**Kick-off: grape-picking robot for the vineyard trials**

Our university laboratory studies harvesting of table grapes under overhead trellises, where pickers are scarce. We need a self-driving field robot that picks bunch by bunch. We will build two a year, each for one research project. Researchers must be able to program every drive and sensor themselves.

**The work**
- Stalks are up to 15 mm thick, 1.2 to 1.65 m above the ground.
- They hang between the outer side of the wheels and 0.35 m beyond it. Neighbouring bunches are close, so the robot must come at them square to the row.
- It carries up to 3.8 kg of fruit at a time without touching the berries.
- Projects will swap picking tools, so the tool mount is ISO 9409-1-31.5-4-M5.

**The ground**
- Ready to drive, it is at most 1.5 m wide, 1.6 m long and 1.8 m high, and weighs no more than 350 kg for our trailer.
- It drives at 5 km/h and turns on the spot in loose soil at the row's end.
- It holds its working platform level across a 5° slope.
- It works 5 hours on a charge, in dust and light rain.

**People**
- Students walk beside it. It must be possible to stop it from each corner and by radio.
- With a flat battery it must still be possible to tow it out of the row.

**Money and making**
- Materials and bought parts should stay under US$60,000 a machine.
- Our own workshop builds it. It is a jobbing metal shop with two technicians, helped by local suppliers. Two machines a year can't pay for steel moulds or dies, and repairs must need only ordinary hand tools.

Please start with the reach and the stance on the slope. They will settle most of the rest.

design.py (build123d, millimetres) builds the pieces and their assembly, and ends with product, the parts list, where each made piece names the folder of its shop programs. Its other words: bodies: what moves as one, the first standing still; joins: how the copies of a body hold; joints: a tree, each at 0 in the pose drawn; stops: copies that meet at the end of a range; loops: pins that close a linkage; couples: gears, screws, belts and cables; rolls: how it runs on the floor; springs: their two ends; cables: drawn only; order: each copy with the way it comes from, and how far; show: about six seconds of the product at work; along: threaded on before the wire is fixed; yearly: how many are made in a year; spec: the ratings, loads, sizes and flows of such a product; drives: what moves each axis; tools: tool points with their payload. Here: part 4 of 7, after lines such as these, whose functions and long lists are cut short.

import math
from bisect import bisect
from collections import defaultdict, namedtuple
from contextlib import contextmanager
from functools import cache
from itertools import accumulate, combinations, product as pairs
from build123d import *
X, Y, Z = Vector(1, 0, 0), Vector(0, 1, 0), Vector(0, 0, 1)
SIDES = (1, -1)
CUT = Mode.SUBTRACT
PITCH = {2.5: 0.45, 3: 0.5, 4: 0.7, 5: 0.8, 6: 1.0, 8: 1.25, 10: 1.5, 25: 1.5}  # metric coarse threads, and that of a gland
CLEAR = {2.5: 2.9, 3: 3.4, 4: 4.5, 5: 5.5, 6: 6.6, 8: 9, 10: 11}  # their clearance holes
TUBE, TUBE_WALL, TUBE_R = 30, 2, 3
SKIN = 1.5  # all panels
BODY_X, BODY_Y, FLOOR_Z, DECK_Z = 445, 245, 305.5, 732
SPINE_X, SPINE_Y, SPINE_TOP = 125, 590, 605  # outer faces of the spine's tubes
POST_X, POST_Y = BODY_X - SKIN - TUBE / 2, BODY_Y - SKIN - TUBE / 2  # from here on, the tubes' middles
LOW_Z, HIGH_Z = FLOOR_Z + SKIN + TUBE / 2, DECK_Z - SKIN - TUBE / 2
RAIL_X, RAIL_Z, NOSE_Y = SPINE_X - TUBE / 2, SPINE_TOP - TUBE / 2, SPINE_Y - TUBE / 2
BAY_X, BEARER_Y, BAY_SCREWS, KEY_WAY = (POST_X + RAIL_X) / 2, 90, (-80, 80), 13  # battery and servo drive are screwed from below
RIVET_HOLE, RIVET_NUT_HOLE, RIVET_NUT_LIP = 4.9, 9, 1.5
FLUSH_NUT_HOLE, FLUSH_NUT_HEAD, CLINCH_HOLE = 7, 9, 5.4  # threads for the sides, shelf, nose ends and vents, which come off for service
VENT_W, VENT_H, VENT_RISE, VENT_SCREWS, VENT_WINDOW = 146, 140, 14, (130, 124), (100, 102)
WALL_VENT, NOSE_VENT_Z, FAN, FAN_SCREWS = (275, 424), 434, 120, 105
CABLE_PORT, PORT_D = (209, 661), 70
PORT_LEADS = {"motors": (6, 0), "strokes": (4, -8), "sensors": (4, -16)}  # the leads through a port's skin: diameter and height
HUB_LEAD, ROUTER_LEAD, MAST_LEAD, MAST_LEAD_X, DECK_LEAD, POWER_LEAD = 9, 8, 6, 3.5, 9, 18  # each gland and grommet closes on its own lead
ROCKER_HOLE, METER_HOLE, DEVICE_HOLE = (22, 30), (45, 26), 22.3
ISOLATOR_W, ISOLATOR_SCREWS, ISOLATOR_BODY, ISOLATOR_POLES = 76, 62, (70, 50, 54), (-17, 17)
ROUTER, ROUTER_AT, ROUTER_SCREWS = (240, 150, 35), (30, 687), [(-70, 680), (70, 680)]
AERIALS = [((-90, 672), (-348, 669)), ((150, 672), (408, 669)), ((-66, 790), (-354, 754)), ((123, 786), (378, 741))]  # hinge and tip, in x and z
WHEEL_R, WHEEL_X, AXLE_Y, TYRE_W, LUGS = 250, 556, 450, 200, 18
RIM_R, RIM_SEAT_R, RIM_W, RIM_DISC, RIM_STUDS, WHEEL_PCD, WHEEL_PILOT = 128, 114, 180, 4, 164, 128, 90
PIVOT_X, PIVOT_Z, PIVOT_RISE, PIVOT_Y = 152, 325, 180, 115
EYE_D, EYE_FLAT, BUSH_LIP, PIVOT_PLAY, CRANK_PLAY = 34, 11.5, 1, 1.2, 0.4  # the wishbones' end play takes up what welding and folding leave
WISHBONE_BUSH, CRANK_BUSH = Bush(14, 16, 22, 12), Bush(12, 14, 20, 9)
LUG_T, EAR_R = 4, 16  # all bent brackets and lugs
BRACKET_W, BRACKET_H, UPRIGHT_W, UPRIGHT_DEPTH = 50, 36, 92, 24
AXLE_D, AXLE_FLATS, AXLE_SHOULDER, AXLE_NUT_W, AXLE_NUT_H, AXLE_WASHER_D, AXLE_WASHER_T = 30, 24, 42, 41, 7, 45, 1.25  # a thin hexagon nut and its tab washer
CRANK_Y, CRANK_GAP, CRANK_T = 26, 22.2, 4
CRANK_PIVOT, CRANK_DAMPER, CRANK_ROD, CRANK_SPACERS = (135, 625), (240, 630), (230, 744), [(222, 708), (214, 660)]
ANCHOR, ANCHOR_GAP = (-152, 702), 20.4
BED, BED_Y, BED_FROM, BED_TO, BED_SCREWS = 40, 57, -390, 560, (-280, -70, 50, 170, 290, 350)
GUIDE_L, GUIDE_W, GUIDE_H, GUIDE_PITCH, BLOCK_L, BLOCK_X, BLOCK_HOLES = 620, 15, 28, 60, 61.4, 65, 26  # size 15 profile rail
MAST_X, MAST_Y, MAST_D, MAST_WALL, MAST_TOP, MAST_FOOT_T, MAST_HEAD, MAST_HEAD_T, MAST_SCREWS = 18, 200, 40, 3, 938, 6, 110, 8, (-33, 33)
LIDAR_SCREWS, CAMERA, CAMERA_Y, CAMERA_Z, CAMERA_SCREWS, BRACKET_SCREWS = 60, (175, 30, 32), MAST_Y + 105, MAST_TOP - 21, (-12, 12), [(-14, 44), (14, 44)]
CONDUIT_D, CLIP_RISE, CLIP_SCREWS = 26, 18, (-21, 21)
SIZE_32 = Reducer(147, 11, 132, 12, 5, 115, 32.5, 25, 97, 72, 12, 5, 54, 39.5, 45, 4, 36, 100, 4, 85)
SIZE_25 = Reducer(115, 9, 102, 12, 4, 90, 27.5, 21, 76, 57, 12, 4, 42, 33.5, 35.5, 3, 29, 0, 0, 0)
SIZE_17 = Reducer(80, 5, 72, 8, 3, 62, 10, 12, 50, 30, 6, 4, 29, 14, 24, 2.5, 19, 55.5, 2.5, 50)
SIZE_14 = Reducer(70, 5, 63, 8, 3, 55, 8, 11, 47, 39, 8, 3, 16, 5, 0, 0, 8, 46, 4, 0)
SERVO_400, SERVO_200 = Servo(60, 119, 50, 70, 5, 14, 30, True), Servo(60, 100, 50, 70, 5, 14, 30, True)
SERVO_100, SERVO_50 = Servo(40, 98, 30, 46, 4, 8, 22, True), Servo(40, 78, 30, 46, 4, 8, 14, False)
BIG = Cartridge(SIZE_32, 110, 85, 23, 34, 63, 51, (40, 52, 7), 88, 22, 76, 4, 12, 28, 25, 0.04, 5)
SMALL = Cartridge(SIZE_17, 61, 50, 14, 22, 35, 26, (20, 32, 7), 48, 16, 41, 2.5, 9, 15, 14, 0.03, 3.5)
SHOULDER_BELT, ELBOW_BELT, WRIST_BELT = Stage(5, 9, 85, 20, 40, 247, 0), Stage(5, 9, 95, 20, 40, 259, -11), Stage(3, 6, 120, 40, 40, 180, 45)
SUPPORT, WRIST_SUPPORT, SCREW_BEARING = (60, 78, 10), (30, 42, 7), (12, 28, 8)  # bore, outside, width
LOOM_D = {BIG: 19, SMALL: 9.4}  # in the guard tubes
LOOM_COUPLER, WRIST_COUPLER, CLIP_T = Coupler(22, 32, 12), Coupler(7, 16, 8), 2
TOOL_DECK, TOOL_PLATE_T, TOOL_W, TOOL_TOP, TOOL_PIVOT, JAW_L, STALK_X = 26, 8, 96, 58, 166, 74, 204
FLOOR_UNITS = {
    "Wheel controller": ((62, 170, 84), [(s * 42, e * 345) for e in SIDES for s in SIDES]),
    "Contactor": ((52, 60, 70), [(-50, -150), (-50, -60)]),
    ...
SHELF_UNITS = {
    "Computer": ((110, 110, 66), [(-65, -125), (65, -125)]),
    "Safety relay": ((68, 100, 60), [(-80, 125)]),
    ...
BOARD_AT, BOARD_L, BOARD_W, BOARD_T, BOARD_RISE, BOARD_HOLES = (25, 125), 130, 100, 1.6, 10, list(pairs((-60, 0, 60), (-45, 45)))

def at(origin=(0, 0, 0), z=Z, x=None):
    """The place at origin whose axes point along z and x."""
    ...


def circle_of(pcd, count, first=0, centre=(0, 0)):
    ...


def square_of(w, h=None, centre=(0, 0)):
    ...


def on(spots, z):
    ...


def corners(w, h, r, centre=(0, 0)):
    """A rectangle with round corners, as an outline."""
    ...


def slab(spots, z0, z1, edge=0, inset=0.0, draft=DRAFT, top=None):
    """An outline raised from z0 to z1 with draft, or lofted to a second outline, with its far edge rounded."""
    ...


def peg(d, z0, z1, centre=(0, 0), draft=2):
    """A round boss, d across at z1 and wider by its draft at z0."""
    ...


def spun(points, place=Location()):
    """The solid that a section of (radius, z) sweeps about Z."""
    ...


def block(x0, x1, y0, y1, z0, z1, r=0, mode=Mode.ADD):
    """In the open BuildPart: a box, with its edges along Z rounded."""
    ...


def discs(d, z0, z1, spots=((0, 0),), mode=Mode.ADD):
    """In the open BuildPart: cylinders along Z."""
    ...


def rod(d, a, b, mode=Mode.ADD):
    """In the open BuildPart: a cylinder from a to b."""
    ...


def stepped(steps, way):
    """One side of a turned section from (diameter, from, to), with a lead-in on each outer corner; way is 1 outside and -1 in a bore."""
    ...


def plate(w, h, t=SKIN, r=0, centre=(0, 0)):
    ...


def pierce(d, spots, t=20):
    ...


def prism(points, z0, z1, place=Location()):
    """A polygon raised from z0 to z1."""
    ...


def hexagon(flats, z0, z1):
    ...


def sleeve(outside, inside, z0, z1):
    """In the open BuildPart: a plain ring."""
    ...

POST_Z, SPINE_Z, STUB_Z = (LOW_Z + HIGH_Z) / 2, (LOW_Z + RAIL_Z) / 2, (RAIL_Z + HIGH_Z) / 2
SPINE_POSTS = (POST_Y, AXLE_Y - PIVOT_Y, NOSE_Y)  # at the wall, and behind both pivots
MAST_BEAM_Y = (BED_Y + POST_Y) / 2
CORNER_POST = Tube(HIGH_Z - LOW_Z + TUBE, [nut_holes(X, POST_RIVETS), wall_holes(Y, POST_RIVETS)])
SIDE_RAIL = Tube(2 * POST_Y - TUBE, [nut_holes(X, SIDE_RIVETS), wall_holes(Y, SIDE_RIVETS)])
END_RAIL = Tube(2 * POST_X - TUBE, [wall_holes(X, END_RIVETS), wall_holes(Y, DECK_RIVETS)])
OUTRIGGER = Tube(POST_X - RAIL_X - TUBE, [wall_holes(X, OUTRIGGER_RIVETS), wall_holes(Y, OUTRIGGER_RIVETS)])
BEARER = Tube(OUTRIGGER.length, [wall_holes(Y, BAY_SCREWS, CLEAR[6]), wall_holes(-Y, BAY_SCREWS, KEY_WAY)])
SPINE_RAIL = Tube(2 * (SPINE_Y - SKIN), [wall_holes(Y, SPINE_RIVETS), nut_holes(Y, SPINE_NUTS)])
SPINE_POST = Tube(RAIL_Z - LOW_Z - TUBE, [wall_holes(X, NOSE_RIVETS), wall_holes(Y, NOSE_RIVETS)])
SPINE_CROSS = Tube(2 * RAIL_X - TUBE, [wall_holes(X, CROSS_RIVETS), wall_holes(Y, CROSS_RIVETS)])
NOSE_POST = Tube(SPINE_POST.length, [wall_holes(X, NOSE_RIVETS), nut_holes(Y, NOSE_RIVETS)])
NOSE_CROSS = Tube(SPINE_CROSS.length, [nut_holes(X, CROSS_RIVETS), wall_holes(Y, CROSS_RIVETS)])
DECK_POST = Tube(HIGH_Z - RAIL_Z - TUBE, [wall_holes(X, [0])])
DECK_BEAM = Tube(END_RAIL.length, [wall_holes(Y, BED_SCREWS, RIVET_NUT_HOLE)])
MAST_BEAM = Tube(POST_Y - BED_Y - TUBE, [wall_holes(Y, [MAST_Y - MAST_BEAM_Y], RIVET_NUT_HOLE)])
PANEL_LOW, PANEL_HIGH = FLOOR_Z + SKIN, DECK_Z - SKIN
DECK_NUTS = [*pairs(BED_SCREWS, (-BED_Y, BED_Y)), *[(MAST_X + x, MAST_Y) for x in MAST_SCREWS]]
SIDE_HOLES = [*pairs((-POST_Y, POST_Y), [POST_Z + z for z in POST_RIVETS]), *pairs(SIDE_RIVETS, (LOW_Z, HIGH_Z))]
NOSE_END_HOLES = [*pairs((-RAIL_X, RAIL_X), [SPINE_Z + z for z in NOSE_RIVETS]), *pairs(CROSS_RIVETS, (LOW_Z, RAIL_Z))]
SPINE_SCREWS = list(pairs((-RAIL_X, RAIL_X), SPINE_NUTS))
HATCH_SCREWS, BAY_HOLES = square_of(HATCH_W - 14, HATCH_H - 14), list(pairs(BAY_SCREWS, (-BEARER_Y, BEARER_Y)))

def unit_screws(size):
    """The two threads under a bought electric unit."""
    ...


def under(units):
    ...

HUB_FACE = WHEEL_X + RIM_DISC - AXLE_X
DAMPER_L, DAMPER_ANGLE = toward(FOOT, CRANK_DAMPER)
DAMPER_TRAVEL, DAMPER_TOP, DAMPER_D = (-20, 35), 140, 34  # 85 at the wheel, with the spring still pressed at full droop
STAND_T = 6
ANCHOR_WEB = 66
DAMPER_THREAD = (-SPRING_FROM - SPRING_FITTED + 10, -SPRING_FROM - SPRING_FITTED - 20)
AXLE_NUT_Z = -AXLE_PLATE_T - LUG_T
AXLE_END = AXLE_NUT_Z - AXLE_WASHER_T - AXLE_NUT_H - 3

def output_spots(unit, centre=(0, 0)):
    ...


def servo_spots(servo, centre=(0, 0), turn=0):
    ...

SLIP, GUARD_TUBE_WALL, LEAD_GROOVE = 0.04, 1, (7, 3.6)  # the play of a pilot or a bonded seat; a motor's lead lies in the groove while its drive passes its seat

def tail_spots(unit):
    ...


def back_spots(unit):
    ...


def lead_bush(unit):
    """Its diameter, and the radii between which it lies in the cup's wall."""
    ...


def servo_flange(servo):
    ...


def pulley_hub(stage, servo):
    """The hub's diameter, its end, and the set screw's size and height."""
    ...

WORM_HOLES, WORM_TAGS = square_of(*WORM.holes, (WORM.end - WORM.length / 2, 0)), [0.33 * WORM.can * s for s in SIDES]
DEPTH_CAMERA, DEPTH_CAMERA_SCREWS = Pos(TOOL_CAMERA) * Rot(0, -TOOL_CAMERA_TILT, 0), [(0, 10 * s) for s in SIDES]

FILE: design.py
@cache
def make_unit(size):
    """A boxed unit with cooling ribs or terminal covers on top."""
    w, length, h = size
    with BuildPart() as part:
        plate(w, length, h, 3)
        for k in range(1, w // 12):
            block(k * w / (w // 12) - w / 2 - 2.5, k * w / (w // 12) - w / 2 + 2.5, 16 - length / 2, length / 2 - 16, h - h // 6, h, mode=CUT)
        discs(4, 0, 8, unit_screws(size), CUT)
    return part.part


@cache
def make_bay_unit(size):
    """The battery or the servo drive, with four threads in its base."""
    with BuildPart() as part:
        plate(*size, 8)
        discs(6, 0, 12, BAY_HOLES, CUT)
    return part.part


@cache
def make_router():
    """Its back lies toward XY, which is the rear wall; drawn in the rover's x and z."""
    (w, h, depth), (x, z) = ROUTER, ROUTER_AT
    with BuildPart() as part:
        add(slab(corners(w, h, 6, ROUTER_AT), 3, depth, 3, draft=0))
        discs(12, 0, 3, ROUTER_SCREWS)
        discs(4, 0, 8, ROUTER_SCREWS, CUT)
        for hinge, tip in AERIALS:
            hinge, tip = Vector(*hinge, depth / 2), Vector(*tip, depth / 2)
            rod(13, (hinge.X, z, depth / 2) if hinge.Y > z + h / 2 else (x, hinge.Y, depth / 2), hinge + (Y if hinge.Y > z + h / 2 else X * math.copysign(1, hinge.X - x)) * 8)
            add(Solid.make_cone(6, 4, (tip - hinge).length, Plane(hinge, z_dir=tip - hinge)))
    return part.part


@cache
def make_fan():
    with BuildPart() as part:
        plate(FAN, FAN, 25, 6)
        pierce(FAN - 4, [(0, 0)], 26)
        pierce(3.8, square_of(FAN_SCREWS), 26)
        discs(44, 0, 23)
        for k in range(4):
            add(prism(square_of(FAN / 2, 4, (FAN / 4 - 1, 0)), 0, 3, Rot(0, 0, 45 + 90 * k)))
        for k in range(7):
            add(prism([(-11, 5), (-9, 5), (11, 22), (9, 22)], 16, FAN / 2 - 5, Rot(0, 0, 360 * k / 7) * at(z=X)))
    return part.part


Fitting = namedtuple("Fitting", "d pitch behind head bore")  # a threaded barrel, and the section of what stands out in front
PUSH_BUTTON = Fitting(22, 1.5, 34, [(14.5, 0), (14.5, 3), (13, 5), (11.5, 5), (11.5, 8), (10, 9)], 0)
STOP_BUTTON = Fitting(22, 1.5, 44, [(15, 0), (15, 8), (10, 9), (10, 18), (20, 20), (20, 27), (14, 32)], 0)
HATCH_SOCKET = Fitting(16, 1, 12, [(9.5, 0), (9.5, 2), (8, 2), (8, 7)], 0)  # both with their caps on
CHARGE_SOCKET = Fitting(20, 1.5, 16, [(12, 0), (12, 2), (10, 2), (10, 8)], 0)
AERIAL = Fitting(12, 1, 10, [(9, 0), (9, 10), (6, 14), (4, 100)], 0)
ARM_SOCKET = Fitting(25, 1.5, 14, [(16, 0), (16, 3), (10, 3), (10, 15)], 0)
POWER_SOCKET = Fitting(40, 1.5, 14, [(23, 0), (23, 3), (18, 3), (18, 15)], 0)
AIR_FITTING = Fitting(16, 1, 14, [(10, 0), (10, 5), (7, 5), (7, 15)], 6)
GLAND = Fitting(25, 1.5, 9, [(16, 0), (16, 7), (13, 7), (13, 12), (15.5, 12), (15.5, 24), (11, 30)], 0)
SMALL_GLAND = Fitting(20, 1.5, 9, [(13, 0), (13, 6), (10.5, 6), (10.5, 10), (12.5, 10), (12.5, 21), (8, 26)], DECK_LEAD)
POWER_GLAND = Fitting(32, 1.5, 9, [(20, 0), (20, 7), (16.5, 7), (16.5, 12), (19.5, 12), (19.5, 24), (14, 30)], POWER_LEAD)
CONDUIT_GLAND = Fitting(40, 1.5, 9, [(23, 0), (23, 7), (19, 8), (19, 28), (16, 30)], CONDUIT_D + 0.4)
TOOL_PORT, TOOL_PLUG_L, TOOL_PLUG_SEAT = Fitting(25, 1.5, TOOL_PLATE_T, ARM_SOCKET.head, 0), 40, 20


def make_fitting(fitting):
    r = fitting.bore / 2
    with BuildPart() as part:
        add(spun([(r, -fitting.behind), (fitting.d / 2, -fitting.behind), (fitting.d / 2, 0), *fitting.head, (r, fitting.head[-1][1])]))
    return part.part


@cache
def make_twin_gland():
    with BuildPart() as part:
        add(make_fitting(GLAND))
        discs(MAST_LEAD, -GLAND.behind, GLAND.head[-1][1], [(MAST_LEAD_X * s, 0) for s in SIDES], CUT)
    return part.part


@cache
def make_panel_nut(d):
    with BuildPart() as part:
        add(hexagon(d + 5, 0, 4))
        pierce(d, [(0, 0)])
    return part.part


@cache
def make_arm_plug(r, length):
    """It screws onto a socket's barrel of the radius r."""
    with BuildPart() as part:
        add(spun([(r, 4), (r + 4, 4), (r + 4, 20), (r + 2, 22), (r + 2, length - 12), (0.8 * r, length), (0, length), (0, 15), (r, 15)]))
    return part.part


@cache
def make_tool_plug():
    r, bore = TOOL_PORT.head[-1][0], CONDUIT_D / 2
    with BuildPart() as part:
        add(spun([(r, 4), (r + 5, 4), (r + 5, 16), (bore + 4.5, 18), (bore + 4.5, TOOL_PLUG_L - 2), (bore + 3, TOOL_PLUG_L), (bore, TOOL_PLUG_L), (bore, TOOL_PLUG_SEAT), (0, TOOL_PLUG_SEAT), (0, 15), (r, 15)]))
    return part.part


@cache
def make_isolator():
    with BuildPart() as part:
        add(slab(corners(ISOLATOR_W, ISOLATOR_W, 6), 0, 14, 2, draft=2))
        add(peg(66, 14, 34))
        add([prism(square_of(10, 14, (33, 0)), 21, 28, Rot(0, 0, 45 + 90 * k)) for k in range(4)], mode=CUT)  # for padlocks
        discs(4, 0, 8, square_of(ISOLATOR_SCREWS), CUT)
        pierce(10, [(0, 0)], 34)
    return part.part


@cache
def make_isolator_knob():
    with BuildPart() as part:
        discs(58, 34, 38)
        add(slab([(0, -24, 7), (0, 24, 7)], 38, 54, 3, draft=4))
        discs(10, 0, 34)
        add(prism(square_of(6), -20, 0))
    return part.part


@cache
def make_isolator_body():
    """Behind the panel, with a covered terminal for each pole on top."""
    w, h, depth = ISOLATOR_BODY
    with BuildPart() as part:
        block(-ISOLATOR_W / 2, ISOLATOR_W / 2, -ISOLATOR_W / 2, ISOLATOR_W / 2, -SKIN - 3, -SKIN, 4)
        block(-w / 2, w / 2, -h / 2, h / 2, -SKIN - depth, -SKIN, 3)
        for x in ISOLATOR_POLES:
            block(x - 12, x + 12, 0, h / 2 + 8, -SKIN - depth, 24 - SKIN - depth, 2)
        discs(CLEAR[4], -SKIN - 3, 0, square_of(ISOLATOR_SCREWS), CUT)
        add(prism(square_of(6.2), -22, 0), mode=CUT)
    return part.part


def snap_in(hole, depth):
    """In the open BuildPart: a bezel, and a body with two barbs that catch behind the panel."""
    w, h = hole
    plate(w + 4, h + 4, 2.5, 1)
    block(0.1 - w / 2, w / 2 - 0.1, 0.1 - h / 2, h / 2 - 0.1, -depth, 0)
    add(prism([(-h / 2 - 0.5, -SKIN), (0.1 - h / 2, -SKIN - 6), (h / 2 - 0.1, -SKIN - 6), (h / 2 + 0.5, -SKIN)], -4, 4, at(z=X)))


@cache
def make_rocker_switch():
    with BuildPart() as part:
        snap_in(ROCKER_HOLE, 24)
        add(prism([(-12, 2.5), (12, 2.5), (12, 8), (0, 4.5), (-12, 4)], -9, 9, at(z=X)))
    return part.part


@cache
def make_meter():
    with BuildPart() as part:
        snap_in(METER_HOLE, 20)
        block(-19, 19, -9, 9, 2, 3, mode=CUT)
    return part.part


@cache
def make_grommet(hole, bore):
    r = hole / 2
    with BuildPart() as part:
        add(spun([(bore / 2, 1), (r, 2), (r + 2, 2), (r + 3, 0), (r, 0), (r, -SKIN), (r + 1.5, -SKIN), (r, -SKIN - 3), (r - 2, -SKIN - 3), (r - 2, -1), (bore / 2, -1)]))
    return part.part


@cache
def make_port_grommet():
    with BuildPart() as part:
        add(make_grommet(PORT_D, 0))
        for d, z in PORT_LEADS.values():
            discs(d, -2, 2, [(0, z)], CUT)
    return part.part


# ---------------------------------------------------------------- Fasteners


def shank(m, length):
    return [(0, -length), (0.39 * m, -length), (m / 2, 0.11 * m - length), (m / 2, 0)]


KEY = {2.5: 2, 3: 2.5, 4: 3, 5: 4, 6: 5, 8: 6, 10: 8}
CAP_HEAD, HEX_HEAD = {2.5: 4.5, 3: 5.5, 4: 7, 5: 8.5, 6: 10, 8: 13, 10: 16}, {3: (5.5, 2, 2.4, 4), 8: (13, 5.3, 6.8, 9.2), 10: (16, 6.4, 8.4, 11.4)}  # flats, head, nut, nut with its insert


@cache
def make_cap_screw(m, length):
    r = CAP_HEAD[m] / 2
    with BuildPart() as part:
        add(spun([*shank(m, length), (r, 0), (r, 0.9 * m), (r - 0.1 * m, m), (0, m)]))
        add(hexagon(KEY[m], 0.45 * m, m), mode=CUT)
    return part.part


@cache
def make_button_screw(m, length):
    with BuildPart() as part:
        add(spun([*shank(m, length), (0.95 * m, 0), (0.95 * m, 0.08 * m), (0.75 * m, 0.36 * m), (0.42 * m, 0.55 * m), (0, 0.55 * m)]))
        add(hexagon(0.6 * m, 0.22 * m, m), mode=CUT)
    return part.part


@cache
def make_countersunk_screw(m, length):
    with BuildPart() as part:
        add(spun([*shank(m, length)[:-1], (m / 2, -0.62 * m), (1.12 * m, 0), (0, 0)]))
        add(hexagon(0.65 * m, -0.4 * m, 0), mode=CUT)
    return part.part


@cache
def make_thumb_screw():
    with BuildPart() as part:
        add(spun([*shank(5, 16), (5, 0), (5, 7.5), (10, 7.5), (10, 11.5), (0, 11.5)]))
    return part.part


@cache
def make_tapping_screw(d, length):
    with BuildPart() as part:
        add(spun([(0, -length), (0.1 * d, -length), (d / 2, 0.8 * d - length), (d / 2, 0), (0.95 * d, 0), (0.95 * d, 0.48 * d), (0.64 * d, 0.8 * d), (0, 0.8 * d)]))
        add([prism(square_of(d, 0.22 * d), 0.4 * d, d, Rot(0, 0, a)) for a in (0, 90)], mode=CUT)
    return part.part


@cache
def make_set_screw(m, length):
    with BuildPart() as part:
        add(spun([*shank(m, length), (0, 0)]))
        add(hexagon(m / 2, -m / 2, 0), mode=CUT)
    return part.part


@cache
def make_hexagon_bolt(m, length):
    with BuildPart() as part:
        add(spun([*shank(m, length), (0, 0)]))
        add(hexagon(HEX_HEAD[m][0], 0, HEX_HEAD[m][1]))
    return part.part


@cache
def make_flange_bolt(m, length):
    with BuildPart() as part:
        add(spun([*shank(m, length), (1.12 * m, 0), (1.12 * m, 0.15 * m), (0.75 * m, 0.3 * m), (0, 0.3 * m)]))
        add(hexagon(HEX_HEAD[m][0], 0, m))
    return part.part


@cache
def make_nut(m):
    flats, _, height, top = HEX_HEAD[m]
    with BuildPart() as part:
        add(hexagon(flats, 0, height))
        discs(flats - 1, 0, top)
        pierce(m, [(0, 0)])
    return part.part


@cache
def make_dowel(d, length):
    with BuildPart() as part:
        add(spun([*stepped([(d, 0, length)], 1), (0, length), (0, 0)]))
    return part.part


@cache
def make_bush(bush):
    with BuildPart() as part:
        sleeve(bush.flange, bush.bore, 0, BUSH_LIP)
        sleeve(bush.od + SLIP, bush.bore, BUSH_LIP - bush.length, 0)  # oversize for its H7 bore
    return part.part


@cache
def make_blind_rivet():
    back = -SKIN - TUBE_WALL
    with BuildPart() as part:
        add(spun([(0, 0.6), (1.5, 0.6), (1.5, 2), (3.3, 1.6), (5, 0.7), (5, 0), (2.4, 0), (2.4, back), (3.5, back - 1.5), (2.6, back - 4.8), (0, back - 6)]))
    return part.part


@cache
def make_rivet_nut():
    with BuildPart() as part:
        add(spun([(3, RIVET_NUT_LIP), (6.5, RIVET_NUT_LIP), (6.5, 0), (4.45, 0), (4.45, -TUBE_WALL), (5.8, -TUBE_WALL - 0.8), (4.45, -TUBE_WALL - 2), (4.45, -20), (0, -20), (0, -19), (3, -19)]))
    return part.part


@cache
def make_flush_nut():
    r, head = FLUSH_NUT_HOLE / 2 - 0.05, FLUSH_NUT_HEAD / 2 - 0.05
    with BuildPart() as part:
        add(spun([(2.5, 0), (head, 0), (r, r - head), (r, -TUBE_WALL), (4.7, -TUBE_WALL - 0.7), (r, -TUBE_WALL - 1.8), (r, -12), (2.5, -12)]))
    return part.part


@cache
def make_clinch_nut():
    with BuildPart() as part:
        sleeve(7.9, 4, 0, 2)
        sleeve(CLINCH_HOLE, 4, -0.9, 0)
    return part.part


@cache
def make_standoff():
    with BuildPart() as part:
        add(hexagon(5.5, 0, BOARD_RISE))
        pierce(3, [(0, 0)])
    return part.part


# ---------------------------------------------------------------- Parts list

pieces = {}


def made(material, finish, *names):
    pieces.update({name: {"folder": name.lower().replace(" ", "_"), "material": material, "finish": finish} for name in names})


def bought(name, sold_as, finish, grams, material="steel", threads=(), **words):
    pieces[name] = {"bought": sold_as, "finish": finish, "material": material, "grams": grams, **({"threads": list(threads)} if threads else {}), **words}


def threaded(m, z0, z1, spots=((0, 0),), male=False, pitch=None):
    return [{"male": male, "d": m, "pitch": pitch or PITCH[m], "from": [x, y, z0], "to": [x, y, z1]} for x, y in spots]


BLUE, WHITE, BLACK = "#0b55b5 paint", "#f2f2f0 paint", "#141414 plastic"
made("mild steel S235", WHITE, "Corner post", "Side rail", "End rail", "Outrigger", "Bearer", "Spine rail", "Spine post", "Spine cross", "Nose post", "Nose cross", "Deck post", "Deck beam", "Mast beam", "Pivot bracket", "Crank stand", "Crank boss", "Anchor plate", "Anchor web",
     "Inner eye", "Outer eye", "Wishbone leg", "Wishbone tie", "Wishbone hoop", "Damper seat", "Damper lug", "Upright")
made("structural steel S355", WHITE, "Axle plate", "Axle cap")
made("galvanised steel DX51D", "zinc steel", "Floor", "Control panel", "Right panel", "End panel", "Stop panel", "Front panel", "Router panel", "Nose side", "Nose top", "Nose end", "Shelf")
made("galvanised steel DX51D", BLUE, "Deck")
made("galvanised steel DX51D", "#123f9e paint", "Lower panel")
made("acetal (POM)", BLACK, "Hatch")
made("PA12", "#1fa347 plastic", "Wall vent")
made("PA12", BLACK, "Nose vent", "Camera bracket", "Conduit clip", "Tool body", "Tool cover", "Saddle lid", "Near turret cover", "Far turret cover", "Near arm cover", "Far arm cover", "Forearm cover")
made("stainless steel 304", "stainless steel", "Crank plate", "Screw cover", "Base ring", "Fixed jaw", "Pivot sleeve", "Crank sleeve")
made("stainless steel 420", "stainless steel", "Blade", "Counter blade", "Clamp jaw", "Pinion")
made("rubber NBR", "black rubber", "Jaw pad")
made("aluminium 6061-T6", "aluminium", "Crank spacer", "Sensor spacer", "Bearing block", "Motor block", "Nut bracket", "Buffer bracket", "Slide stop", "Mast foot", "Mast tube", "Mast head", "Connector plate", "Base plate", "Pinion bridge", "Large motor cup", "Small motor cup", "Large guard tube", "Small guard tube")
made("aluminium 6061-T6", "#1a1a1a paint", "Wrist housing", "Tool plate")
made("aluminium 6063-T6", "aluminium", "Bed profile", "End bar", "Side bar")
made("spring steel", "chrome", "Spring")
made("mild steel S235", BLUE, "Carriage")
made("steel C45", "bright steel", "Large rotor shaft", "Small rotor shaft", "Tool flange")
made("phosphor bronze", "bronze", "Jaw spacer")
made("aluminium A356", BLUE, "Arm base")
made("aluminium A356", "#f56a1c paint", "Turret", "Upper arm", "Elbow housing", "Forearm")
made("aluminium A356", "#12a874 paint", "Turret cheek", "Arm cheek", "Forearm cheek")
made("FR4", "green", "Levelling board")

bought("Blind rivet", "blind rivet 4.8 x 8, dome, aluminium, grip 2.5 to 4", "aluminium", 1.1, "aluminium", set=True)
bought("Rivet nut", "sealed rivet insert M6 with a closed end, 20 long, for a 9 hole, wall 0.5 to 3, steel", "zinc steel", 6, threads=threaded(6, -7.5, -19), set=True)
bought("Deck seal", "flat EPDM ring, 12.8 x 15.2, 1.5 thick", "black rubber", 0.1, "rubber EPDM")
bought("Thumb screw", "knurled thumb screw M5 x 16, with collar, head 20 x 11.5", "stainless steel", 16, threads=threaded(5, 0, -16, male=True))
bought("Flush nut", "countersunk rivet insert M5 for a 7 hole, wall 1.5 to 3.5, steel", "zinc steel", 2, threads=threaded(5, -5, -12), set=True)
pieces["Clinch nut"], pieces["Pivot washer"] = ({"bought": standard, "finish": "zinc steel"} for standard in ("CLINCH M4", "ISO7089 M8"))
bought("Pin bolt", "hexagon flange bolt EN 1665, 8.8, black, M8, 45 long, with 23 of plain shank", "blackened steel", 25, threads=threaded(8, -23, -45, male=True))
bought("Damper bolt", "hexagon flange bolt EN 1665, 8.8, black, M10, 90 long, with 64 of plain shank", "blackened steel", 68, threads=threaded(10, -64, -90, male=True))
bought("Axle nut", "thin hexagon nut M30 x 1.5, steel, 41 across flats, 7 high", "zinc steel", 43, threads=threaded(AXLE_D, 0, AXLE_NUT_H, pitch=1.5))
bought("Tab washer", "tab washer 45 x 1.25, bore 30 with flats 24", "zinc steel", 9)
bought("Filter mat", "washable open-cell filter mat G2, 5 thick, cut to size", "dark grey plastic", 2, "foam")
bought("Standoff", "brass pillar M3, 10 long, tapped through", "brass", 1.6, "brass", threaded(3, 0, BOARD_RISE))
BUSHES = {WISHBONE_BUSH: "Wishbone bush", CRANK_BUSH: "Crank bush"}
for bush, name in BUSHES.items():
    bought(name, f"flanged plain bush {bush.bore} x {bush.od} x {bush.length}, flange {bush.flange}, plastic", "dark grey plastic", 1, "PA6")
for m in (4, 6):
    bought(f"Slot nut M{m}", f"steel sliding block with an M{m} thread, for the grooves of 40 x 40 profile", "zinc steel", 14, threads=threaded(m, 1.2, -6.4))

DAMPER, SENSOR = f"coil-over shock absorber, {DAMPER_L:.0f} between eyes, stroke 55, with end stops", "linear potentiometer 5 kOhm, stroke 75, with rod ends"
ACTUATOR, HUB_MOTOR = "electric linear actuator 24 V, 1500 N, 6 mm/s, stroke 100, self-locking to 3000 N, with end switches and a 10 kOhm potentiometer for its stroke", "geared brushless hub motor 48 V 800 W, 64 rpm, 120 N m, peak 170 at 30 A, one-sided hollow axle 30, with Hall sensors and a spring-applied brake of 170 N m, 24 V 0.8 A"
WHEEL = "pneumatic wheel 500 x 200, chevron tyre on 9 inch rim"
bought("Damper rod", DAMPER, "chrome", 330)
bought("Damper body", DAMPER, "chrome", 620, threads=threaded(DAMPER_D, *DAMPER_THREAD, male=True, pitch=1.5))
bought("Spring collar", "threaded spring seat M34 x 1.5 for a coil-over", "aluminium", 28, "aluminium", threaded(DAMPER_D, 0, -9, pitch=1.5))
bought("Sensor rod", SENSOR, "bright steel", 40)
bought("Sensor body", SENSOR, "aluminium", 110, "aluminium")
bought("Actuator case", ACTUATOR, "#d4d6d9 paint", 1050, "aluminium")
bought("Actuator rod", ACTUATOR, "chrome", 200, "aluminium")
bought("Hub axle", HUB_MOTOR, "bright steel", 4600, threads=threaded(AXLE_D, AXLE_NUT_Z + 2, AXLE_END, male=True, pitch=1.5))
bought("Hub shell", HUB_MOTOR, "aluminium", 2900, "aluminium", threaded(8, HUB_FACE, HUB_FACE - 14, circle_of(WHEEL_PCD, 6)))
bought("Rim", WHEEL, "#c3ccd6 paint", 2900)
bought("Tyre", WHEEL, "#2e2b29 rubber", 6300, "rubber")

GUIDE, BALL_SCREW = "profile rail and carriage 15, rail 620 long, two carriages with double seals and scrapers", "ball screw and nut 16 x 5, thread 661 long, 13.5 kN, nut with wipers, ends machined"
bought("Guide rail", GUIDE, "bright steel", 900)
bought("Rail cap", "plastic cap C4 for a counterbore of 7.5", "dark grey plastic", 0.1, "acetal (POM)")
bought("Guide block", GUIDE, "grey steel", 180, threads=threaded(4, GUIDE_H, GUIDE_H - 6, square_of(BLOCK_HOLES)))
bought("Ball screw", BALL_SCREW, "bright steel", 990)
bought("Ball nut", BALL_SCREW, "grey steel", 190)
bought("Coupling", "bellows coupling 8 to 12, clamp hubs, 3 N m", "aluminium", 30, "aluminium")
bought("Buffer", "polyurethane stop buffer 25 x 25, 70 Shore A, 135 N/mm, with a stud M6 x 12", "black rubber", 22, "rubber", threaded(6, 0, -12, male=True))
bought("End cap", "end cap for profile 20 x 40", "black plastic", 4, "PA6")

LIDAR = "spinning lidar, 64 lines, 12 V 16 W, Ethernet"
bought("Lidar base", LIDAR, "aluminium", 200, "aluminium", threaded(4, 0, 7, square_of(LIDAR_SCREWS)))
bought("Lidar window", LIDAR, "black plastic", 170, "PC")
bought("Lidar cap", LIDAR, "aluminium", 110, "aluminium")
bought("Lidar plug", LIDAR, "black plastic", 12, "PA6")
bought("Stereo camera", "stereo camera, 120 baseline, USB 5 V 2 W", "#1c1c1e paint", 170, "aluminium", threaded(3, 0, 7, [(x, 0) for x in CAMERA_SCREWS]))
bought("Depth camera", "short-range depth camera 42 x 42 x 23, USB 5 V 2 W", "aluminium", 60, "aluminium", threaded(3, 0, -6, DEPTH_CAMERA_SCREWS))

REDUCERS = {SIZE_32: (32, "hollow", 137, (3000, 900, 225)), SIZE_25: (25, "hollow", 67, (1428, 420, 140)), SIZE_17: (17, "flat hollow", 16, (330, 108, 45)), SIZE_14: (14, "flat", 7.8, (230, 110, 12))}
for unit, (size, kind, torque, grams) in REDUCERS.items():
    sold_as = f"strain wave reducer, {kind} unit {size}, 100 to 1, {torque} N m, bore {unit.bore}, with crossed roller bearing and seals"
    bought(f"Reducer {size} housing", sold_as, "grey steel", grams[0], "alloy steel", threaded(unit.back_m, -unit.depth, 8 - unit.depth, back_spots(unit)))
    bought(f"Reducer {size} output", sold_as, "bright steel", grams[1], "bearing steel", threaded(unit.out_m, unit.out, unit.out - 8, output_spots(unit)))
    bought(f"Reducer {size} input", sold_as, "bright steel", grams[2], "alloy steel", threaded(unit.tail_m, -unit.tail, -unit.depth - 0.1, tail_spots(unit)))

CARTRIDGES = {BIG: ("Large", 2.4, 2, (480, 130, 480, 70, 60, 40)), SMALL: ("Small", 0.42, 0.5, (100, 35, 110, 15, 20, 10))}
for unit, (size, torque, hold, grams) in CARTRIDGES.items():
    motor = f"frameless torque motor {unit.stator} x {unit.stack}, bore {unit.rotor}, 48 V, {torque} N m, peak {3 * torque:.1f}"
    brake, encoder = (f"{kind}, bore {unit.bearing[0] - 2}, with centring rims" for kind in (f"spring-applied ring brake {hold} N m, 24 V", "absolute multiturn ring encoder 19 bit, 5 V"))
    for part, sold_as, finish, weight in zip(("stator", "rotor", "brake magnet", "brake disc", "encoder head", "encoder disc"), (motor, motor, brake, brake, encoder, encoder), ("copper", "grey steel", "blackened steel", "grey steel", "black plastic", "bright steel"), grams):
        bought(f"{size} {part}", sold_as, finish, weight)
    bought(f"{size} lead bush", f"silicone cable sleeve for a {lead_bush(unit)[0]:g} hole", "black rubber", 0.2, "silicone")
    bought(f"{size} loom bush", f"slit rubber cable bush for a {unit.guard - 2 * GUARD_TUBE_WALL} bore, gripping {LOOM_D[unit]}", "black rubber", unit.guard / 12, "rubber")
    bought(f"{size} wave spring", f"wave spring washer for a {unit.bearing[1]} bearing seat, 0.4 thick, 4 high when free, {2 * unit.bearing[1]} N at 2", "grey steel", unit.bearing[1] / 36, "spring steel", flexible=True)

SERVOS = {SERVO_400: (400, 1.27, 1700), SERVO_200: (200, 0.64, 1250), SERVO_100: (100, 0.32, 620), SERVO_50: (50, 0.16, 480)}
for servo, (watts, torque, grams) in SERVOS.items():
    sold_as = f"servo motor 48 V {watts} W, {torque} N m, 3000 rpm, flange {servo.square}, with 24 V brake and absolute multiturn encoder"
    bought(f"Servo {watts} case", sold_as, "#202020 paint", round(0.57 * grams), threads=threaded(servo.m, 0, -servo_flange(servo), servo_spots(servo)) * servo.tapped)
    for part, finish, share in (("rotor", "bright steel", 0.13), ("brake", "grey steel", 0.25), ("encoder", "black plastic", 0.05)):
        bought(f"Servo {watts} {part}", sold_as, finish, round(share * grams))

bought("Servo 100 plug", pieces["Servo 100 case"]["bought"], "black plastic", 3, "PA6")
COUPLERS = {LOOM_COUPLER: ("Loom", "keyed in-line circular connector 22 across, with cable clamps: 3 contacts 20 A, 9 of 10 A, 24 of 2 A", 45),
            WRIST_COUPLER: ("Wrist", "keyed in-line push-pull connector 7 across, with cable clamps: 5 contacts 6 A", 3)}
for coupler, (name, sold_as, grams) in COUPLERS.items():
    for half in ("plug", "socket"):
        bought(f"{name} {half}", sold_as, "nickel", grams, "brass")
    bought(f"{name} clip", f"rubber-lined P-clip {coupler.d}, {coupler.clip} wide, for an M3 screw", "zinc steel", coupler.d / 2)
BEARINGS = {SUPPORT: (6812, 105), WRIST_SUPPORT: (6806, 25), SCREW_BEARING: (6001, 22), BIG.bearing: (6808, 33), SMALL.bearing: (6804, 18)}
for (bore, outside, width), (number, grams) in BEARINGS.items():
    for ring, share in (("inner", 0.3), ("outer", 0.7)):
        bought(f"Bearing {number} {ring}", f"ball bearing {number} 2RS, {bore} x {outside} x {width}", "bright steel", round(share * grams), "bearing steel")

STAGES = {"Shoulder": (SHOULDER_BELT, SIZE_32, SERVO_400), "Elbow": (ELBOW_BELT, SIZE_25, SERVO_200), "Wrist": (WRIST_BELT, SIZE_17, SERVO_100)}
for name, (stage, unit, servo) in STAGES.items():
    hub, _, m, z = pulley_hub(stage, servo)
    bought(f"{name} belt", f"timing belt round-tooth {stage.pitch} mm, {stage.width} wide, endless, {stage.pitch * stage.teeth} long, {stage.teeth} teeth", "black rubber", 14, "rubber", flexible=True)
    bought(f"{name} pulley", f"timing pulley HTD {stage.pitch}M, {stage.large} teeth, {stage.width} mm belt, bore {unit.bore}, six bolt holes", "aluminium", 14 * stage.pitch, "aluminium")
    bought(f"{name} motor pulley", f"timing pulley HTD {stage.pitch}M, {stage.small} teeth, {stage.width} mm belt, bore {servo.shaft}", "aluminium", 26, "aluminium",
           [{"male": False, "d": m, "pitch": PITCH[m], "from": [hub / 2, 0, z], "to": [servo.shaft / 2, 0, z]}])

bought("Stop buffer", "polyurethane buffer sleeve 16 x 10 x 10, 90 Shore A", "black rubber", 1.5, "rubber")
bought("Fork cap", "rubber-covered sealing cap 40 x 7 for a housing bore, NBR", "black rubber", 12, "rubber NBR")
bought("Breather", "membrane vent plug M6", "black plastic", 1, "PA6", threaded(6, 0, -6, male=True))

WORM_MOTOR = "worm gear motor 24 V 10 rpm, 3.5 N m, 58 x 40, shaft 8 mm"  # self-locking; 7 N m at its driver's limit of 1.2 A
bought("Tool servo case", WORM_MOTOR, "zinc alloy", 230, "zinc alloy", threaded(4, 0, -6, WORM_HOLES))
bought("Tool servo motor", WORM_MOTOR, "nickel", 160, "nickel steel")
bought("Tool servo tags", WORM_MOTOR, "brass", 0.22, "brass")
bought("Tool servo output", WORM_MOTOR, "bright steel", 18.7)
bought("Pinion bush", "wrapped composite bush 12 x 14 x 6", "bright steel", 2)
bought("Shoulder screw", "shoulder screw 10 x 25, M8, ISO 7379, 12.9", "blackened steel", 30, threads=threaded(8, 0, -13, male=True))
bought("Disc spring", "disc spring DIN 2093 B, 20 x 10.2 x 0.8, 748 N", "grey steel", 1.5, "spring steel", flexible=True)
bought("Lower shim", "shim ring DIN 988, 14 x 20 x 0.5", "bright steel", 0.6)
bought("Upper shim", "shim ring DIN 988, 10 x 16 x 2", "bright steel", 1.9)

for name, sold_as, finish, grams in (
        ("Wheel controller", "brushless motor controller 48 V 30 A, with Hall inputs, CAN, two-channel safe torque off, and a brake output with its own 24 V feed and release input", "aluminium", 750),
        ("Contactor", "DC contactor 48 V 200 A, coil 24 V, with mirror contact", "black plastic", 400),
        ("Fuse holder", "fuse holder with ANL fuse 200 A", "dark grey plastic", 180),
        ("Converter fuse", "fuse holder with 58 V blade fuse 20 A", "dark grey plastic", 40),
        ("Precharge resistor", "wirewound resistor 10 Ohm 50 W, aluminium-clad, 260 W for 5 s", "brass", 60),
        ("Precharge relay", "precharge relay 60 V 10 A, coil 24 V: force-guided make contact, 7.5 A fuse, 1 s time-out, and a voltage monitor that switches a contactor coil", "dark grey plastic", 110),
        ("Release battery", "buffer module 24 V 10 A, with a 2.5 Ah lithium iron phosphate battery, its protection, thermistor and charger, and three switched outputs", "grey paint", 750),
        ("Converter 24 V", "DC-DC converter 48 V to 24 V 20 A", "aluminium", 700),
        ("Converter 12 V", "DC-DC converter 48 V to 12 V 15 A", "aluminium", 400),
        ("Drive converter", "DC-DC converter 48 V to 24 V 20 A, with soft start and enable input", "aluminium", 700),
        ("Tool driver", "two-channel brushed motor driver 24 V 3 A, with current limits, current feedback, CAN, and a release input that powers it and runs both motors back", "aluminium", 90),
        ("Busbar block", "two-pole distribution block 48 V 200 A, with a fuse in each branch", "dark grey plastic", 350),
        ("Computer", "embedded computer 12 V 40 W, with CAN, powered Ethernet, USB, and digital inputs and outputs", "#303236 paint", 900),
        ("Safety relay", "two-channel safety relay 24 V, seven safety contacts 6 A, with monitored reset and feedback loop", "yellow plastic", 420),
        ("Radio stop receiver", "two-channel radio emergency stop receiver 24 V", "dark grey plastic", 150),
        ("Inertial unit", "inertial measuring unit, USB 5 V", "#d86a1a paint", 55)):
    bought(name, sold_as, finish, grams, "aluminium", threaded(4, 0, 8, unit_screws((FLOOR_UNITS | SHELF_UNITS)[name][0])))
bought("Battery", "lithium iron phosphate battery 48 V 60 Ah, with protection board, thermistors and a fused charge port", "#26303a paint", 28000, threads=threaded(6, 0, 12, BAY_HOLES))
bought("Servo drive", "seven-axis servo drive 48 V, 25 A an axis, with brake chopper, safe torque off, and brake outputs with their own 24 V feed and release input", "grey paint", 6500, "aluminium", threaded(6, 0, 12, BAY_HOLES))
bought("Router", "wireless router 12 V 18 W, with four folding aerials", "black plastic", 900, "ABS", threaded(4, 0, 8, ROUTER_SCREWS))
bought("Fan", "axial fan 120 x 120 x 25, 24 V 3 W, 120 m3/h", "black plastic", 160, "PBT-GF30")
bought("Rocker switch", "lit rocker switch 22 x 30, 24 V 16 A", "red plastic", 15, "PA6")
bought("Meter", "panel display 5 V with serial input, 45 x 26", "black plastic", 22, "ABS")
ISOLATOR_SWITCH = "lockable rotary handle for an isolator, red on yellow, 76 square, with a square shaft"
bought("Isolator body", "battery isolator switch 48 V 200 A, with two early-break auxiliary contacts, for mounting behind a panel", "dark grey plastic", 420, "PA6")
bought("Isolator", ISOLATOR_SWITCH, "#f2b705 plastic", 90, "PA6", threaded(4, 0, 8, square_of(ISOLATOR_SCREWS)))
bought("Isolator knob", ISOLATOR_SWITCH, "#e0281e plastic", 35, "PA6")
FITTINGS = {
    "Push button": (PUSH_BUTTON, "industrial push button 22 mm, momentary, raised, 1 NO, 24 V", "white plastic", 35),
    "Stop button": (STOP_BUTTON, "mushroom emergency stop button for a 22 hole, latching, 2 NC, 24 V", "red plastic", 65),
    "Stop aerial": (AERIAL, "whip aerial 868 MHz, through-panel mount M12", "black plastic", 30),
    "Hatch socket": (HATCH_SOCKET, "sealed Ethernet panel socket, 4 female contacts, D-coded, barrel M16, with screw cap", "nickel", 18),
    "Charge socket": (CHARGE_SOCKET, "sealed charging panel socket 60 V 25 A, 2 shrouded female contacts and a pilot, barrel M20, with screw cap", "nickel", 35),
    "Arm socket": (ARM_SOCKET, "keyed circular signal panel socket M25, 28 pins, 2 A, with cable clamp", "nickel", 45),
    "Power socket": (POWER_SOCKET, "keyed circular power panel socket M40: 9 pins 25 A, 9 pins 13 A, 12 pins 5 A", "nickel", 120),
    "Air fitting": (AIR_FITTING, "push-in bulkhead fitting M16, tube 6", "nickel", 20),
    "Gland": (GLAND, "nylon cable gland M25 x 1.5, IP68, with a slit seal for two leads of 6", "black plastic", 20),
    "Small gland": (SMALL_GLAND, "nylon cable gland M20 x 1.5, IP68, for one cable of 6 to 12", "black plastic", 12),
    "Power gland": (POWER_GLAND, "nylon cable gland M32 x 1.5, IP68, for one cable of 13 to 21", "black plastic", 32),
    "Conduit gland": (CONDUIT_GLAND, "conduit gland M40 x 1.5, nylon, for corrugated conduit 26", "black plastic", 40),
    "Tool socket": (TOOL_PORT, "keyed circular hybrid panel socket M25: 4 pins 3 A, and shielded pairs for USB 3", "nickel", 35),
}
for name, (fitting, sold_as, finish, grams) in FITTINGS.items():
    bought(name, sold_as, finish, grams, "brass" if finish == "nickel" else "PA6", threaded(fitting.d, 0, -min(fitting.behind, 12), male=True, pitch=fitting.pitch) + threaded(2 * fitting.head[-1][0], 15, 4, male=True, pitch=1) * (fitting in (ARM_SOCKET, POWER_SOCKET, TOOL_PORT)))
    bought(f"Panel nut M{fitting.d}", f"panel lock nut M{fitting.d} x {fitting.pitch}", "nickel", fitting.d / 3, "brass", threaded(fitting.d, 0, 4, pitch=fitting.pitch))
SIGNAL_PLUG, POWER_PLUG = (ARM_SOCKET.head[-1][0], 56), (POWER_SOCKET.head[-1][0], 66)
bought("Arm plug", "keyed circular signal cable plug, 28 pins, 2 A", "nickel", 70, "brass", threaded(2 * SIGNAL_PLUG[0], 4, 15, pitch=1))
bought("Power plug", "keyed circular power cable plug: 9 pins 25 A, 9 pins 13 A, 12 pins 5 A", "#d4d6d9 paint", 190, "zinc alloy", threaded(2 * POWER_PLUG[0], 4, 15, pitch=1))
bought("Tool plug", "keyed circular hybrid cable plug, with a swivel whose claws lock in the ribs of conduit 26", "black plastic", 35, "PA6", threaded(2 * SIGNAL_PLUG[0], 4, 15, pitch=1))
bought("Port grommet", "rubber grommet for a 70 mm hole, 1.5 mm panel, with a skin", "black rubber", 18, "rubber")
bought("Shelf grommet", "open rubber grommet for a 70 mm hole, 1.5 mm panel", "black rubber", 9, "rubber")
bought("Motor grommet", "sealing rubber grommet for a 25 mm hole, 1.5 mm panel, IP67, for one cable of 7 to 10", "black rubber", 3, "rubber")
bought("Router grommet", "slit sealing rubber grommet for a 20 mm hole, 1.5 mm panel, for one cable of 8", "black rubber", 2, "rubber")

# ---------------------------------------------------------------- Putting it together. Pivot bolts have self-locking nuts; all other screws in metal get medium thread locker

places, bodies = defaultdict(list), defaultdict(list, frame=[])
joins, joints, loops, couples, drives, stops, springs, order = ([] for _ in range(8))
frames, steps = [(Location(), "frame")], [order]

SCREWS = {"Cap screw": "ISO4762 M", "Button screw": "ISO7380 M", "Hexagon bolt": "ISO4017 M", "Set screw": "ISO4026 M", "Tapping screw": "TAPPING ", "Countersunk screw": "ISO10642 M"}
CAP, BUTTON, BOLT, SET, TAPPING, COUNTERSUNK = SCREWS


@contextmanager
def within(place=Location(), body=None):
    """Places and directions count from place, and copies belong to body."""
    frames.append((frames[-1][0] * place, body or frames[-1][1]))
    yield
    frames.pop()


def point(*spot):
    return [round(v, 4) + 0 for v in (frames[-1][0] * Pos(*spot)).position]


def heading(way):
    return [round(a - b, 4) + 0 for a, b in zip(point(*way * 1), point(0, 0, 0))]


def copy(name, place=Location(), body=None):
    places[name].append(frames[-1][0] * place)
    label = f"{name}-{len(places[name])}"
    bodies[body or frames[-1][1]].append(label)
    return label


def put(copies, *moves):
    """One step of the order; the moves lead from the place outward."""
    way = {"path": [heading(move) for move in moves]} if len(moves) > 1 else {"from": heading(moves[0].normalized()), "travel": round(moves[0].length, 1)} if moves else {}
    steps[-1].append({"put": list(copies), **way})
    return copies


def fit(name, spots, *moves, body=None, **joined):
    """Puts in one copy or several; weld=[...], press=[...] and the like name what each is joined to."""
    copies = put([copy(name, spot, body) for spot in (spots if isinstance(spots, list) else [spots])], *moves)
    joins.extend([a, b, kind] for kind, others in joined.items() for a, b in pairs(copies, others))
    return copies


@contextmanager
def aside(name, *moves):
    """A group that is built on the bench, and then put in."""
    steps.append([])
    yield
    name = f"{name} {1 + sum(step.get('group', '').rpartition(' ')[0] == name for step in order)}"
    order.append({"group": name, "steps": steps.pop()})
    put(["@" + name], *moves)


def screws(kind, m, length, spots, way, moves=None):
    name = f"{kind} {'M' * (kind != TAPPING)}{m}x{length}"
    pieces[name] = {"bought": f"{SCREWS[kind]}{m}x{length}", "finish": "blackened steel" if kind in (CAP, SET) else "zinc steel"}
    return fit(name, [at(spot, way) for spot in spots], *(moves or [way * (length + 4)]))


def nuts(m, spots, way, *moves):
    pieces[f"Nut M{m}"] = {"bought": f"ISO10511 M{m}", "finish": "zinc steel"}
    return fit(f"Nut M{m}", [at(spot, way) for spot in spots], *(moves or [way * 18]))


def dowels(d, spots, link, length=12, depth=6, way=Z):
    pieces[f"Dowel {d}x{length}"] = {"bought": f"ISO2338 {d}x{length}"}
    return fit(f"Dowel {d}x{length}", [at(Vector(spot) - way * depth, way) for spot in spots], way * (depth + 14), press=link)


def rivets(spots, way):
    fit("Blind rivet", [at(spot, way) for spot in spots], way * 14)


def fittings(name, spots, sheet=SKIN):
    """Through a sheet whose face lies on XY, with a nut behind."""
    fitting = FITTINGS[name][0]
    fit(name, [Pos(*spot) for spot in spots], Z * (fitting.behind + 5))
    fit(f"Panel nut M{fitting.d}", [at((*spot, -sheet), -Z) for spot in spots], -Z * (fitting.behind + 5))


def joint(name, on_body, spot=(0, 0, 0), axis=Y, limits=None, kind="hinge", moves=None, **words):
    joints.append({"name": name, "type": kind, "on": on_body, "moves": moves or name, "at": point(*spot), "axis": heading(axis), **({"range": list(limits)} if limits else {}), **words})


def drive(name, by, rated, peak, speed, brake=True):
    drives.append({"joint": name, "by": by, "rated": rated, "peak": peak, "speed": speed, "brake": brake})


welded = []


def weld_in(name, spots, half, *moves):
    """Frame members of these half sizes, each welded to all that it lies against."""
    for label, spot in zip(fit(name, spots, *moves), places[name][-len(spots):]):
        box = Solid.make_box(*(2 * h for h in half), Plane(tuple(-h for h in half))).moved(spot).bounding_box()
        for other, old in welded:
            laps = sorted(min(a1, b1) - max(a0, b0) for a0, a1, b0, b1 in zip(box.min, box.max, old.min, old.max))
            if laps[0] > -0.01 and laps[1] > 8:
                joins.append([label, other, "weld"])  # MIG
        welded.append((label, box))


def tubes(name, tube, spots, *moves):
    """Each spot: the middle, and the ways in which the tube's X and Y point."""
    weld_in(name, [at(middle, a.cross(b), a) for middle, a, b in spots], (TUBE / 2, TUBE / 2, tube.length / 2), *moves)


def rivet_nuts(name, spots, way):
    """Each is set in the tube that lies there."""
    for label, spot in zip(fit(name, [at(spot, way) for spot in spots], way * 20), spots):
        joins.extend([label, other, "crimp"] for other, box in welded if all(a - 1 < v < b + 1 for a, v, b in zip(box.min, spot, box.max)))


CORNERS = {f"{end} {side}": (s, e, Pos(0, e * AXLE_Y) * Rot(0, 0, 90 - 90 * s)) for end, e in zip(("front", "rear"), SIDES) for side, s in zip(("right", "left"), SIDES)}


def weld_frame():
    for z, up in ((LOW_Z, -Z), (RAIL_Z, Z)):
        tubes("Spine rail", SPINE_RAIL, [((-RAIL_X, 0, z), X, up)], Z * 60)
        ties = (POST_Y,) if z == LOW_Z else (POST_Y, AXLE_Y)  # the one over the axle takes the actuators' thrust
        tubes("Spine cross", SPINE_CROSS, [((0, e * y, z), Y * e, up) for e in SIDES for y in ties], Z * 60)
        tubes("Nose cross", NOSE_CROSS, [((0, e * NOSE_Y, z), Y * e, up) for e in SIDES], Z * 60)
        tubes("Spine rail", SPINE_RAIL, [((RAIL_X, 0, z), X, up)], Z * 60)
        if z == LOW_Z:
            tubes("Spine post", SPINE_POST, [((s * RAIL_X, e * y, SPINE_Z), -X * s, Y * e) for s in SIDES for e in SIDES for y in SPINE_POSTS[:-1]], Z * 60)
            tubes("Nose post", NOSE_POST, [((s * RAIL_X, e * NOSE_Y, SPINE_Z), -X * s, Y * e) for s in SIDES for e in SIDES], Z * 60)
    for s, e, corner in CORNERS.values():
        with within(corner):
            weld_in("Pivot bracket", [at((SPINE_X, k * PIVOT_Y, z), X, -Z) for k in SIDES for z in (PIVOT_Z, PIVOT_Z + PIVOT_RISE)], (BRACKET_H / 2, BRACKET_W / 2, 0.001), X * 60)
            rails = [label for label, box in welded if label.startswith("Spine rail") and box.max.Z > RAIL_Z][::s]
            stand = fit("Crank stand", at((0, CRANK_Y + STAND_T / 2, 0), -Y), Z * 80, weld=rails[1:])
            boss = fit("Crank boss", at((CRANK_PIVOT[0], CRANK_Y, CRANK_PIVOT[1]), Y), Y * 20, Z * 120, weld=stand)
            plates = fit("Anchor plate", [at((0, CRANK_Y + y, 0), -Y) for y in (ANCHOR_GAP / 2 + LUG_T, -ANCHOR_GAP / 2)], Z * 160, weld=rails[:1])
            fit("Anchor web", at((ANCHOR[0] - 11, CRANK_Y, SPINE_TOP + 10 + ANCHOR_WEB / 2), X, Z), -X * 40, weld=plates)
    tubes("Deck post", DECK_POST, [((s * RAIL_X, e * POST_Y, STUB_Z), Y * e, X) for s in SIDES for e in SIDES], Z * 60)
    for s in SIDES:
        tubes("Outrigger", OUTRIGGER, [((s * BAY_X, e * POST_Y, LOW_Z), Y * e, -Z) for e in SIDES], -Z * 60)
        tubes("Bearer", BEARER, [((s * BAY_X, e * BEARER_Y, LOW_Z), Y, Z) for e in SIDES], -Z * 60)
        tubes("Corner post", CORNER_POST, [((s * POST_X, e * POST_Y, POST_Z), X * s, Y * e) for e in SIDES], X * s * 60)
        tubes("Side rail", SIDE_RAIL, [((s * POST_X, 0, z), X * s, up) for z, up in ((LOW_Z, -Z), (HIGH_Z, Z))], X * s * 60)
    tubes("End rail", END_RAIL, [((0, e * POST_Y, HIGH_Z), Y * e, Z) for e in SIDES], Z * 60)
    tubes("Deck beam", DECK_BEAM, [((0, e * BED_Y, HIGH_Z), Y, Z) for e in SIDES], Z * 60)
    tubes("Mast beam", MAST_BEAM, [((MAST_X + x, MAST_BEAM_Y, HIGH_Z), -X, Z) for x in MAST_SCREWS], Z * 60)
    rivet_nuts("Rivet nut", on(DECK_NUTS, PANEL_HIGH), Z)
    for s, level in zip(SIDES, (SPINE_TOP, PANEL_LOW)):
        rivet_nuts("Flush nut", on(SPINE_SCREWS, level), Z * s)
        rivet_nuts("Flush nut", [(s * (BODY_X - SKIN), y, z) for y, z in SIDE_HOLES], X * s)
        rivet_nuts("Flush nut", [(x, s * SPINE_Y, z) for x, z in NOSE_END_HOLES], Y * s)


def units(table, z):
    for name, (size, spots) in table.items():
        fit(name, [Pos(*spot, z + SKIN) for spot in spots], Z * 30)
    screws(BUTTON, 4, 8, on(under(table), z), -Z)


def wall(y, way):
    """The place of a sheet that is drawn in x and z, with its inner face at y."""
    return at((0, y, 0), way, -X * way.Y)


def clinch_nuts(spots, panel):
    """Behind a panel whose face lies on XY. The sheet flows into their grooves as they are pressed home"""
    fit("Clinch nut", [at((*spot, -SKIN), -Z) for spot in spots], -Z * 10, press=panel)


def vent_on(name):
    with aside("vent", Z * 30):
        fit(name, Location())
        fit("Filter mat", Location(), -Z * 10)
    screws(BUTTON, 4, 8, on(square_of(*VENT_SCREWS), 3), Z)
